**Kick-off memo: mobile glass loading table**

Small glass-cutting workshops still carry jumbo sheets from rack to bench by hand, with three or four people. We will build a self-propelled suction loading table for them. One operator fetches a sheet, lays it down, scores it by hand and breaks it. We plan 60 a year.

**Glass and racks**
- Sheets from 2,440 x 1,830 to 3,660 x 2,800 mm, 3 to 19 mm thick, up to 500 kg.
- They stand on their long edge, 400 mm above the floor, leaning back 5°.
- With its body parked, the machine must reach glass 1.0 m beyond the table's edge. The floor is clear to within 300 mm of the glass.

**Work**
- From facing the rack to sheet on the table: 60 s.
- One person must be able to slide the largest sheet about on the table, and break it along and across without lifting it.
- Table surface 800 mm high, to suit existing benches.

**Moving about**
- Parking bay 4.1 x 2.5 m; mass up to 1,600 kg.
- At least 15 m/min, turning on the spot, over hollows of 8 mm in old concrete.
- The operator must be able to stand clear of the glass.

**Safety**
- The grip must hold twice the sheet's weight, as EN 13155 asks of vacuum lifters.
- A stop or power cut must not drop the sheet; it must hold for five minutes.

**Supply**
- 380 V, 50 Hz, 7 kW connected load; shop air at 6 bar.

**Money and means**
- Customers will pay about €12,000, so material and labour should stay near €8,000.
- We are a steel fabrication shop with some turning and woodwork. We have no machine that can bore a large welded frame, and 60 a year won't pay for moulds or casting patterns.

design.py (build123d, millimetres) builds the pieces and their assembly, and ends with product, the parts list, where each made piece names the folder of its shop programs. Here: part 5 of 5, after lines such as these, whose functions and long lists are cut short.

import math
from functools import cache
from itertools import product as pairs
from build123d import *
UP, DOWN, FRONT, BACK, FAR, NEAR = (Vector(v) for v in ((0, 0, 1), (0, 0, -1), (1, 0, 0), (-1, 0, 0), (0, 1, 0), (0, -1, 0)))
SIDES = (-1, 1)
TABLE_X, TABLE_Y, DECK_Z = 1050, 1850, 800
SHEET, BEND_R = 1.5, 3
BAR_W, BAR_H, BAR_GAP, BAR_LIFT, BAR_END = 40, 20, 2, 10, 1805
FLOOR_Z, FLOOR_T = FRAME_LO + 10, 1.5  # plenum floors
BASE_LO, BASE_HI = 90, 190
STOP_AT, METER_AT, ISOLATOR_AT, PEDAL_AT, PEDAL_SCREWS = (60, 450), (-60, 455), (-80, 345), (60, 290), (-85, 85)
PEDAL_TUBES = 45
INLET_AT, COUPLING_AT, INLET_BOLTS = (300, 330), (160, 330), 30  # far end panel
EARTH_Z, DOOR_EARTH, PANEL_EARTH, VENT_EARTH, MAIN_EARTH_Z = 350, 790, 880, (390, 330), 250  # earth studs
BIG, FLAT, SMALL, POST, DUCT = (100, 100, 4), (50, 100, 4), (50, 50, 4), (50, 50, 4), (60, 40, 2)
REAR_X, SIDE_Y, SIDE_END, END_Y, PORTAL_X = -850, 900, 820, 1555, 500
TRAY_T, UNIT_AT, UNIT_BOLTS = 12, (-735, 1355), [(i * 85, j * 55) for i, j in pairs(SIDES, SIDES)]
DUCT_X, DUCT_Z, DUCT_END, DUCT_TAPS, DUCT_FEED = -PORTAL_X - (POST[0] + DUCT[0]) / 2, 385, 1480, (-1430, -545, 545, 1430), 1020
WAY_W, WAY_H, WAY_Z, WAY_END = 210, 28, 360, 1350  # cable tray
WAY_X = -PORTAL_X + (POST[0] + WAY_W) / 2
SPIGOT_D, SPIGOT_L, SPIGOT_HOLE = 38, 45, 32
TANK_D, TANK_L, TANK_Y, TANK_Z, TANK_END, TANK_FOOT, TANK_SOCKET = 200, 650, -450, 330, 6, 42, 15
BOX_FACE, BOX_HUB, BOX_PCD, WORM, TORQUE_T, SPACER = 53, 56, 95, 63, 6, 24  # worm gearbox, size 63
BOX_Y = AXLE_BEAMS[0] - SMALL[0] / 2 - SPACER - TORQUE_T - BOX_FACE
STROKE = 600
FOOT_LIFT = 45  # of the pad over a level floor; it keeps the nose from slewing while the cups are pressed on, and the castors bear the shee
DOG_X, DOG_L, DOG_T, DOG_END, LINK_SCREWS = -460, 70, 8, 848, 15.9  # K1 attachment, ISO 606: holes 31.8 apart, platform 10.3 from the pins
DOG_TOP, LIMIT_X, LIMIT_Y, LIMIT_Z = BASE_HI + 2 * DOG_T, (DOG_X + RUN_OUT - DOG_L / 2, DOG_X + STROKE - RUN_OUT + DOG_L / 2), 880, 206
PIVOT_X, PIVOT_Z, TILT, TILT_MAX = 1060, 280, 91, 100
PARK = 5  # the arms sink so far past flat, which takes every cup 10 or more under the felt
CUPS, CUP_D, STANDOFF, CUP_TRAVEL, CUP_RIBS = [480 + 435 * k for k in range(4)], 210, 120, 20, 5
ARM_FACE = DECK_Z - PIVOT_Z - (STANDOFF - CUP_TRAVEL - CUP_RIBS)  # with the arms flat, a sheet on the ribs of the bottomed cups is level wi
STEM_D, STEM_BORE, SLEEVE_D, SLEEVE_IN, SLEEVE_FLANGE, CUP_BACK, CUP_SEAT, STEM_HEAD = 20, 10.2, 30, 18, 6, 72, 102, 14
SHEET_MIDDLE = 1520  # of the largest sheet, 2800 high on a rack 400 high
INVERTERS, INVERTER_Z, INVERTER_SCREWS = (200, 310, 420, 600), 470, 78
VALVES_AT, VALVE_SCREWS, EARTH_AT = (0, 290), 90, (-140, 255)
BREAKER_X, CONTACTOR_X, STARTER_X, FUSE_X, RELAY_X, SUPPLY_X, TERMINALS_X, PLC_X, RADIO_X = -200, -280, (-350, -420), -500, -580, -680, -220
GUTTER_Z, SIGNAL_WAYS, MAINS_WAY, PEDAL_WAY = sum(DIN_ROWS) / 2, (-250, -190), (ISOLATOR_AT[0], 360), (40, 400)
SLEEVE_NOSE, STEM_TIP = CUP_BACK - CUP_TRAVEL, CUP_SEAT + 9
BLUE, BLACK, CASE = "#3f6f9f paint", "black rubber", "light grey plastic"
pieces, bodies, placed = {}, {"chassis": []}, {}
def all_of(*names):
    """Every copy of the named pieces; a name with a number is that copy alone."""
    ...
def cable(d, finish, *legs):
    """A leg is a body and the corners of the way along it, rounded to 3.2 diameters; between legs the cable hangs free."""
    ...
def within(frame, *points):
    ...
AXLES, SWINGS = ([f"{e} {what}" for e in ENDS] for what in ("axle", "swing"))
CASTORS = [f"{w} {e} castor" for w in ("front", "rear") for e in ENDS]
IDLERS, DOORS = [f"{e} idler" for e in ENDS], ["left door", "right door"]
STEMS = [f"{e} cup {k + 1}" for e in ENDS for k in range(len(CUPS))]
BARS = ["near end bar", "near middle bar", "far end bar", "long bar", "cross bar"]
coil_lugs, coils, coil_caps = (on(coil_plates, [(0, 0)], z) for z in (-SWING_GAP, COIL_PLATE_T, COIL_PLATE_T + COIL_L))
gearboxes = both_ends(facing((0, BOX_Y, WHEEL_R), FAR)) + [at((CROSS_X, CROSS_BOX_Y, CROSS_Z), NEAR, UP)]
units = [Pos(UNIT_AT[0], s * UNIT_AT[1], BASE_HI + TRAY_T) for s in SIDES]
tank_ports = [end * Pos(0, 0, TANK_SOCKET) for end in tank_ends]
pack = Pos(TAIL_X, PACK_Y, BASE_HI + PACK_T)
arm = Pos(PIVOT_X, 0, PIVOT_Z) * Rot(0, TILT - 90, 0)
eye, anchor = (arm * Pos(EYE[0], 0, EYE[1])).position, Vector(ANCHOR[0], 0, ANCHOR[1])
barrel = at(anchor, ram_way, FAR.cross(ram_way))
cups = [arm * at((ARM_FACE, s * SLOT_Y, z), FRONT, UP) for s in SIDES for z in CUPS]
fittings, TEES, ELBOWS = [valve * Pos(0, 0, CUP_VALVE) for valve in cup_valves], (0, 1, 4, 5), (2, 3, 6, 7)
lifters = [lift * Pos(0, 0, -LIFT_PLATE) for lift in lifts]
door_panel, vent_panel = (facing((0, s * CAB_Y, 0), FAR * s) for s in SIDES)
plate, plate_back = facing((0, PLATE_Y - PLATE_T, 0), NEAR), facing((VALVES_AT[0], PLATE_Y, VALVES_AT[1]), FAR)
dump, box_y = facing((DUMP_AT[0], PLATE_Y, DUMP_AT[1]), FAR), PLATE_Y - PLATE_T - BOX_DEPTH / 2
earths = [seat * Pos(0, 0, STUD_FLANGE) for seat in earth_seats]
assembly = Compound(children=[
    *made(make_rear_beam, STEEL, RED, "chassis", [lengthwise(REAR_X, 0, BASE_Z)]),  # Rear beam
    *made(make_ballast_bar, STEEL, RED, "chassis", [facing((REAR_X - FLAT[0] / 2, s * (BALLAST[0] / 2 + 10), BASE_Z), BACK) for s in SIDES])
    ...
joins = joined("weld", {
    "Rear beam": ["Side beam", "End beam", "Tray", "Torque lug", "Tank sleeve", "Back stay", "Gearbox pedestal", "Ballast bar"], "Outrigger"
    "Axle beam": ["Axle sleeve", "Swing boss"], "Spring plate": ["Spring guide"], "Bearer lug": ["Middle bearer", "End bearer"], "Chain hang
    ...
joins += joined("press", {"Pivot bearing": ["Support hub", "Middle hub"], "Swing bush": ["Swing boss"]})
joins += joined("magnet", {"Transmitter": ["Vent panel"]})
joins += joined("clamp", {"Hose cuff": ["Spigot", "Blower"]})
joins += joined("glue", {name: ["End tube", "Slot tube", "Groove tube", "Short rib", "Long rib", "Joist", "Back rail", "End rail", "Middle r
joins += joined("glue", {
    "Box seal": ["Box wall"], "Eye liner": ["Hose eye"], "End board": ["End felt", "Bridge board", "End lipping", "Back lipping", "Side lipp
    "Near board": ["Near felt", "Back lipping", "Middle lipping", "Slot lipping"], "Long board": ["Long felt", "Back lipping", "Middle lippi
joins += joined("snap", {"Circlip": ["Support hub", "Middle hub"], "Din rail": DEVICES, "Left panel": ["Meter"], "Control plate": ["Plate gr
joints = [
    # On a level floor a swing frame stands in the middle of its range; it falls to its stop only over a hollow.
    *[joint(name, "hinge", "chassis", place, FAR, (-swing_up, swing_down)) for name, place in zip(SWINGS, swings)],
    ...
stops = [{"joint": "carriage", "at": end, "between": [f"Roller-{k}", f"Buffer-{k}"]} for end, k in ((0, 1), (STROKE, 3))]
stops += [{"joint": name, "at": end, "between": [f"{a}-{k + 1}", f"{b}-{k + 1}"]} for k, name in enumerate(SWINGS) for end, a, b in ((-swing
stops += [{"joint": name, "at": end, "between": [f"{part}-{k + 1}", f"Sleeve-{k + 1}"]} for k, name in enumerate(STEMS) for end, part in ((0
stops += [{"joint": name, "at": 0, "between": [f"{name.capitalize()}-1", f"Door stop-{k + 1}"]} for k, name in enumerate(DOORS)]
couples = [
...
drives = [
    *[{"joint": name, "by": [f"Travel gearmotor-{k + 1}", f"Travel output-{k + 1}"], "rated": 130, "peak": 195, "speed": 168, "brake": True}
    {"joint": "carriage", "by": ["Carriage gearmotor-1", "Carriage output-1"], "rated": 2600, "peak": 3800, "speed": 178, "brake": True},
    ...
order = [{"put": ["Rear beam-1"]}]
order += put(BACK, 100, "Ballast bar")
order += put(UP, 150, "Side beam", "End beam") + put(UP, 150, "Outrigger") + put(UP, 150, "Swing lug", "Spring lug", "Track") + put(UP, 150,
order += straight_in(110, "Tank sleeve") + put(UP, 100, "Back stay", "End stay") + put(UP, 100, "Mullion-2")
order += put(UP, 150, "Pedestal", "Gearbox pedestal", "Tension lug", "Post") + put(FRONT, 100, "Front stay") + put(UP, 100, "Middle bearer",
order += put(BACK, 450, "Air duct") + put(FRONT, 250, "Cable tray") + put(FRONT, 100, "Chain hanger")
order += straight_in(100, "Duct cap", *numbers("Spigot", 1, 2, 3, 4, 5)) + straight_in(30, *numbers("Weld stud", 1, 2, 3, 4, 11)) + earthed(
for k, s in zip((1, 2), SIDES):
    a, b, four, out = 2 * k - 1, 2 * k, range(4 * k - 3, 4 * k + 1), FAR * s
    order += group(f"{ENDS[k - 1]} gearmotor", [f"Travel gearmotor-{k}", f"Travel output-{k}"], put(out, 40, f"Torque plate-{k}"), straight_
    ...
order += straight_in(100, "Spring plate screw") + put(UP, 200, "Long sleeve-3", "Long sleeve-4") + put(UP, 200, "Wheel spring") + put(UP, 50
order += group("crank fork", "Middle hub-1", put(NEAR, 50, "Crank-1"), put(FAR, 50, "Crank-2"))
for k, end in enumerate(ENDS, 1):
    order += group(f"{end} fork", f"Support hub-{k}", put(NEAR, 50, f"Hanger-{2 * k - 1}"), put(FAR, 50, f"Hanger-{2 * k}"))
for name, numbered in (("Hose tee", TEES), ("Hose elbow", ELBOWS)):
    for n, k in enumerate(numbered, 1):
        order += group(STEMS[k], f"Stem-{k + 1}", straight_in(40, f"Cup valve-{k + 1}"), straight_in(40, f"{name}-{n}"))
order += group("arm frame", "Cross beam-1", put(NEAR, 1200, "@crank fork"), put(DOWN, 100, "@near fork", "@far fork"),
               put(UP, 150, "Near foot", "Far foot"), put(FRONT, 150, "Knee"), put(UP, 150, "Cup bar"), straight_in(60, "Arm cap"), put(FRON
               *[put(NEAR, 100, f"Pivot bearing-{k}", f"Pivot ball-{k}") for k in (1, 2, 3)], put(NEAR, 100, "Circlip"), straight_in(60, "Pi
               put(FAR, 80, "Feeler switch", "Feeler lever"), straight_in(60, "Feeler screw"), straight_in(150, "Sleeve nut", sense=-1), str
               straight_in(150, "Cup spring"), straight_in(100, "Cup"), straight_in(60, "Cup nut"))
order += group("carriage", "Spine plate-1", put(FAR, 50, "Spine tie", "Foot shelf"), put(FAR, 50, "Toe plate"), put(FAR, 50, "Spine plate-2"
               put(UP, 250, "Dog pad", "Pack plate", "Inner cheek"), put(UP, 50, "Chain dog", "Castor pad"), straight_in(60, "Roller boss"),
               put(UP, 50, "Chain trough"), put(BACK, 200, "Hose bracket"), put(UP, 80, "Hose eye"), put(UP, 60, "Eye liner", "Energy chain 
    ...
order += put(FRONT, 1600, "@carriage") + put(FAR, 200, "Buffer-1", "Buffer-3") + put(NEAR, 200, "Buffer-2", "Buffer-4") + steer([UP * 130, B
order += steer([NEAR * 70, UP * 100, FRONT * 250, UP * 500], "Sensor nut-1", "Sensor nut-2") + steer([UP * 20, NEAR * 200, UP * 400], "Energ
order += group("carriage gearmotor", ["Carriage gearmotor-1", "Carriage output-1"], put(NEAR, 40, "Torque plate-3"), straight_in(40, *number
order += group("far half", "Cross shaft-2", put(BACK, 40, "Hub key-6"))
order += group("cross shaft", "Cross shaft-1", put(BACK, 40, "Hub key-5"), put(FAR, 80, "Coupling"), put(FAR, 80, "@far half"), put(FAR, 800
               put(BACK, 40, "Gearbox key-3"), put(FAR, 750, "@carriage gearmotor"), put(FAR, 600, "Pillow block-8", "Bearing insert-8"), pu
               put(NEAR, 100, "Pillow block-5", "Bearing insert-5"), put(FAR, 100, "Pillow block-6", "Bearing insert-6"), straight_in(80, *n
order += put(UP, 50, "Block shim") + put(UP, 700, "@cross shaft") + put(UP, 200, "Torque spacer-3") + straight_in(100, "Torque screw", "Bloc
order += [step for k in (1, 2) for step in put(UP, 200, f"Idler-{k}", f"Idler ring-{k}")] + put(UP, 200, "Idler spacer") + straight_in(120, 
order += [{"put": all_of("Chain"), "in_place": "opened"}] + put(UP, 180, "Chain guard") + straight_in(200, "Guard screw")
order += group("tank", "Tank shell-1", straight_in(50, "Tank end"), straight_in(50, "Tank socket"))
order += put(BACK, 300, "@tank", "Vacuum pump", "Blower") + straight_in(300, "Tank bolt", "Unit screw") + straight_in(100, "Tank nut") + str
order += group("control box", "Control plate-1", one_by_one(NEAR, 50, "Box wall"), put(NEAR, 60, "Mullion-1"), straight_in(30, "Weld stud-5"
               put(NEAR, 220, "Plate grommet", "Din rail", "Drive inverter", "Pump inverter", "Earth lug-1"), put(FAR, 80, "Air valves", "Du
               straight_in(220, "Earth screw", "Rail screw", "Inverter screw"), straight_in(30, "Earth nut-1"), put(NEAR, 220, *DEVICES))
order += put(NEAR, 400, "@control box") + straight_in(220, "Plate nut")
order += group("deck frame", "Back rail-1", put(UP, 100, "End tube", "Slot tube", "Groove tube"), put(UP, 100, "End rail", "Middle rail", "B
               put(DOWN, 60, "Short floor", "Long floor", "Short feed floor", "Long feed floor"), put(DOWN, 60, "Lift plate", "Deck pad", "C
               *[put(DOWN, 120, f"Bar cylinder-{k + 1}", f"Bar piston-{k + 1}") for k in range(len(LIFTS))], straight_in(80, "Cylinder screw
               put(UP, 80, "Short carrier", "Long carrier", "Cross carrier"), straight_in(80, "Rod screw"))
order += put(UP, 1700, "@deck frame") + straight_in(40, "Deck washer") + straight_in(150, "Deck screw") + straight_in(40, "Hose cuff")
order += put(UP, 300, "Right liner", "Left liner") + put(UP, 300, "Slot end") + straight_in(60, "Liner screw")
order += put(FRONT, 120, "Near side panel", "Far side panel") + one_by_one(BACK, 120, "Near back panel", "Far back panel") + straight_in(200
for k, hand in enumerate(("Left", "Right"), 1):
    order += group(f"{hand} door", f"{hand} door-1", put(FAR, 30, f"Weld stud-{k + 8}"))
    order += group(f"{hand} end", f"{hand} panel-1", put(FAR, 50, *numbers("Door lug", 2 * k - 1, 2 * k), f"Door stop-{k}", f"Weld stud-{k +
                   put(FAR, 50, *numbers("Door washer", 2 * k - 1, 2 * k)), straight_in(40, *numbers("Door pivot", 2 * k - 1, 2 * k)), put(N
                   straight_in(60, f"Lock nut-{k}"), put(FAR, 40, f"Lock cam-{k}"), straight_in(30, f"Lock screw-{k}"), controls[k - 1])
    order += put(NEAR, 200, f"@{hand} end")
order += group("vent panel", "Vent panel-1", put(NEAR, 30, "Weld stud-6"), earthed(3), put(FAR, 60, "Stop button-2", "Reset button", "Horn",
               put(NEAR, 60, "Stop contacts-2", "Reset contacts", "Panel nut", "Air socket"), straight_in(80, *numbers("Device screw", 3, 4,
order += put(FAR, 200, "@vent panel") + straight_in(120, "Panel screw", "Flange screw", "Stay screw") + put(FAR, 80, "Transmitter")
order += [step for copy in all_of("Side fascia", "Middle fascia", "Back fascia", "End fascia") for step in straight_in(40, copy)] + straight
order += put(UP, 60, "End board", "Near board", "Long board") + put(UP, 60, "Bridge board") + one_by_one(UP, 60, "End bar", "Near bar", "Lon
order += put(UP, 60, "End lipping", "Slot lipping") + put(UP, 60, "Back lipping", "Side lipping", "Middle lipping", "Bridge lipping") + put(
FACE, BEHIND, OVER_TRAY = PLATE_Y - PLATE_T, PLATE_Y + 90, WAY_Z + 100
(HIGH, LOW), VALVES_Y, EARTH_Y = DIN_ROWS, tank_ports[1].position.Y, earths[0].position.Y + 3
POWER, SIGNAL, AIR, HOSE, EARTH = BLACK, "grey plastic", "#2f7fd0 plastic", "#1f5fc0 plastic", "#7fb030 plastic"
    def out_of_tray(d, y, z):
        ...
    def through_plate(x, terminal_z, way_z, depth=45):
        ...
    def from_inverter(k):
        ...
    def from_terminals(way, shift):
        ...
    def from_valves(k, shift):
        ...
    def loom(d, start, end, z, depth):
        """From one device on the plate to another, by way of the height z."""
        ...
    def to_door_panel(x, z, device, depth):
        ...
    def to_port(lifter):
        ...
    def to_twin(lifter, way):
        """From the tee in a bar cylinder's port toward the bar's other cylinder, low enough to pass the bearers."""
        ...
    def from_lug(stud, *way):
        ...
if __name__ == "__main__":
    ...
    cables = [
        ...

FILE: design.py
        cable(5, SIGNAL, ("chassis", *through_plate(SIGNAL_WAYS[0], LOW + 28, GUTTER_Z + 11, 26), *within(dump, (350, 110, 90), (0, 110, 30), (0, 70, 30)))),
        cable(6, AIR, ("chassis", *within(plate_back, (35, -19, 54), (35, -19, 110)), *out_of_tray(6, VALVES_Y + 130, OVER_TRAY), *within(tank_ports[1], (0, OVER_TRAY - TANK_Z, 130), (0, 0, 130), (0, 0, 74)))),
        cable(11, POWER, ("chassis", *from_inverter(1), *out_of_tray(11, BOX_Y, OVER_TRAY), (WAY_X + WAY_W / 2, BOX_Y, OVER_TRAY)), (SWINGS[1], *within(gearboxes[1], *[(180, WORM + y, 0) for y in (150, 120)]))),
        cable(6, SIGNAL, ("chassis", *through_plate(SIGNAL_WAYS[1], LOW + 28, GUTTER_Z + 11, 26), *within(plate_back, (-30, GUTTER_Z - VALVES_AT[1], 90), (-30, 80, 44), (-30, 40, 44)))),
        *[cable(5, SIGNAL, ("chassis", *from_terminals(0, 5 + 4 * k), *out_of_tray(5, y, GUTTER_Z), (x + WAY_W, y, GUTTER_Z), (x + WAY_W, y, LIMIT_Z), (x, y, LIMIT_Z), (x, -DOG_END - 64, LIMIT_Z)))
          for k, (x, y) in enumerate(zip(LIMIT_X, (-SIDE_Y - 90, -SIDE_Y - 70)))],
        cable(6, AIR, ("chassis", *from_valves(0, -6), (VALVES_AT[0] + 56, BEHIND + 10, 600), *to_port(lifters[0]))),
        *[cable(6, AIR, ("chassis", *from_valves(valve, shift), *out_of_tray(6, to_port(lifters[k])[0].Y, 600), *to_port(lifters[k]))) for k, valve, shift in ((2, 0, -2), (4, 0, 2), (6, 0, 6), (8, 1, 0))],
        *[cable(6, AIR, ("chassis", *to_twin(a, -1), *to_twin(b, 1)[::-1])) for a, b in zip(lifters[::2], lifters[1::2])],
        *[cable(6, AIR, ("chassis", *within(door_panel * Pos(*PEDAL_AT), (5 * s, PEDAL_TUBES, 0), (5 * s, PEDAL_TUBES, -50)), (PEDAL_WAY[0] + 5 * s, FACE - 30, PEDAL_WAY[1]), *within(plate_back, *[(-PEDAL_WAY[0] - 5 * s, h, 18) for h in (PEDAL_WAY[1] - VALVES_AT[1], 28)])))
          for s in SIDES],
        cable(18, HOSE, ("chassis", *within(units[0], (-65, 90, 255), (-190, 90, 255), (-190, 90, TANK_Z - BASE_HI - TRAY_T)), *within(tank_ports[0], (0, 0, 140), (0, 0, 56)))),
        *[cable(14, BLACK, ("carriage", *within(pack, (65, 22 * s, 130), (160 + 18 * s, 22 * s, 130), (160 + 18 * s, 22 * s, 240))), ("ram barrel", *within(barrel, (-66, 90, 112 + 18 * s), (-66, 28, 112 + 18 * s)))) for s in SIDES],
        cable(SPIGOT_D, "grey plastic", ("chassis", *within(units[1], (40, -185, 50), (40, -195, 50))), ("chassis", *[(DUCT_X, DUCT_FEED, DUCT_Z - DUCT[1] / 2 - SPIGOT_L - z) for z in (10, 0)])),
        *[cable(SPIGOT_D, "grey plastic", ("chassis", (DUCT_X, y, DUCT_Z + DUCT[1] / 2 + SPIGOT_L), (DUCT_X, y, FLOOR_Z - FLOOR_T / 2 - SPIGOT_L))) for y in DUCT_TAPS],
        cable(10, POWER, ("chassis", *within(door_panel * Pos(*ISOLATOR_AT), (-24, 0, -40), (BREAKER_X - ISOLATOR_AT[0], 0, -40)), (BREAKER_X, FACE - 42, GUTTER_Z + 20), (BREAKER_X, FACE - 42, HIGH - 42))),
        *[loom(8, (BREAKER_X, HIGH + 42), (x, HIGH + h), HIGH + 76, depth) for x, h, depth in ((CONTACTOR_X, 40, 24), (STARTER_X[1], 45, 34), (SUPPLY_X, 45, 44))],
        loom(8, (CONTACTOR_X - 14, HIGH - 40), (FUSE_X, HIGH - 42), GUTTER_Z + 10, 56),
        *[loom(8, (FUSE_X, HIGH + 42), end, HIGH + 86, 48) for end in ((STARTER_X[0], HIGH + 45), (INVERTERS[0] - 20, INVERTER_Z + 70))],
        *[loom(d, (a + 20, INVERTER_Z + 70), (b - 20, INVERTER_Z + 70), HIGH + 60, depth) for a, b in zip(INVERTERS, INVERTERS[1:]) for d, depth in ((8, 60), (5, 90))],
        loom(5, (PLC_X + 70, LOW + 45), (INVERTERS[0] - 30, INVERTER_Z - 70), LOW + 62, 50),
        *[loom(5, (SUPPLY_X, HIGH - 45), end, GUTTER_Z + 20, 30) for end in ((RELAY_X, HIGH - 45), (RADIO_X, LOW + 45), (PLC_X - 75, LOW + 45))],
        *[loom(5, (PLC_X + x, LOW + 45), end, GUTTER_Z - 25, 14) for x, end in ((-60, (RADIO_X + 30, LOW + 45)), (-20, (STARTER_X[0] + 14, HIGH - 45)), (0, (STARTER_X[1] - 14, HIGH - 45)))],
        *[loom(5, (RELAY_X, HIGH - 45), end, GUTTER_Z + 30, depth) for end, depth in (((CONTACTOR_X, HIGH - 40), 60), ((TERMINALS_X - 44, LOW + 28), 12), ((RADIO_X - 30, LOW + 45), 22))],
        loom(8, (PLC_X + 40, LOW - 45), (TERMINALS_X - 30, LOW - 28), LOW - 78, 24),
        to_door_panel(RELAY_X, HIGH - 45, STOP_AT, SHEET + 45), to_door_panel(PLC_X + 50, LOW + 45, METER_AT, 45),
        cable(4, EARTH, ("chassis", *from_lug(earths[0], (MAIN_EARTH_Z - ISOLATOR_AT[1], 0, 3)), (ISOLATOR_AT[0] + 24, EARTH_Y, ISOLATOR_AT[1]))),
        cable(4, EARTH, ("chassis", *from_lug(earths[0], (-40, 0, 60)), *[(TERMINALS_X + 42, FACE - 26, z) for z in (LOW - 60, LOW - 28)])),
        cable(4, EARTH, ("chassis", *within(plate, (TERMINALS_X + 30, LOW - 28, 8), (TERMINALS_X + 30, EARTH_AT[1], 3), (EARTH_AT[0] - 18, EARTH_AT[1], 3)))),
        cable(4, EARTH, ("chassis", *from_lug(earths[1], (INLET_AT[0] - VENT_EARTH[0] + 27, 0, 10)))),
        cable(4, EARTH, ("chassis", *from_terminals(0, -14), *from_lug(earths[6], (-50, 0, 40))[::-1])),
        *[cable(4, EARTH, ("chassis", *from_lug(earths[0]), *[(s * x, EARTH_Y, z) for x, z in ((40, MAIN_EARTH_Z + 40), (90, 230), (PANEL_EARTH, 230))], *from_lug(stud)[::-1])) for s, stud in zip(SIDES, earths[2:4])],
        *[cable(4, EARTH, ("chassis", *from_lug(a, (-70, 0, 45))), (door, *from_lug(b, (-70, 0, 45))[::-1])) for door, a, b in zip(DOORS, earths[2:4], earths[4:6])],
    ]

    product = {
        "name": "Mobile glass loading table", "yearly": 60, "pieces": pieces, "bodies": bodies, "joins": joins, "joints": joints, "stops": stops, "couples": couples, "drives": drives,
        "loops": [{"between": ["ram rod", "arms"], "at": list(eye), "axis": list(FAR)}],
        "springs": [{"copy": f"Cup spring-{k + 1}", "from": ["arms", list((cup * Pos(0, 0, SLEEVE_FLANGE)).position)], "to": [name, list((cup * Pos(0, 0, CUP_BACK)).position)]} for k, (name, cup) in enumerate(zip(STEMS, cups))]
        + [{"copy": f"Wheel spring-{k + 1}", "from": [name, list(coil.position)], "to": ["chassis", list(cap.position)]} for k, (name, coil, cap) in enumerate(zip(SWINGS, coils, coil_caps))],
        "rolls": {"along": list(FRONT), "wheels": [[name, f"Drive wheel-{k + 1}"] for k, name in enumerate(AXLES)] + [[name + " wheel", f"Castor wheel-{k + 1}"] for k, name in enumerate(CASTORS)]},
        "tools": [{"on": "Cross beam-1", "at": list((arm * Pos(ARM_FACE + STANDOFF, 0, SHEET_MIDDLE)).position), "payload_kg": 500}],
        "carries": [{"on": all_of("Cup"), "newtons": 4900}, {"on": all_of("End board", "Near board", "Long board"), "newtons": 4900}],
        "cables": cables, "order": order,
        "show": [
            {"move": {"roll": 400, "tilt": 5}, "seconds": 1},
            {"move": {"carriage": STROKE}, "seconds": 1},
            {"move": {name: CUP_TRAVEL for name in STEMS} | {"feeler": 34, "floor foot": FOOT_LIFT}, "seconds": 0.4},
            {"move": {"tilt": 0, "floor foot": 0}, "seconds": 0.4},
            {"move": {"carriage": 0}, "seconds": 0.9},
            {"move": {"tilt": -TILT}, "seconds": 1.8},
            {"move": {name: 0 for name in STEMS} | {"feeler": 0, "tilt": -TILT - PARK}, "seconds": 0.4},
            {"move": {name: BAR_LIFT for name in BARS}, "seconds": 0.4}],
        "spec": {"grams": 1550000, "volts": 380, "watts": 7000, "size": [None, 2 * TABLE_Y, None],
                 "flows": [{"of": "air", "bar": 0.85, "in": list(within(cups[3], (0, 0, STEM_TIP - 2))[0]), "out": list(within(fittings[3], (-18, 0, 14.5))[0]), "bore": 5}]},  # 0.85 bar is the vacuum that the switches wait for, not a pressure
    }
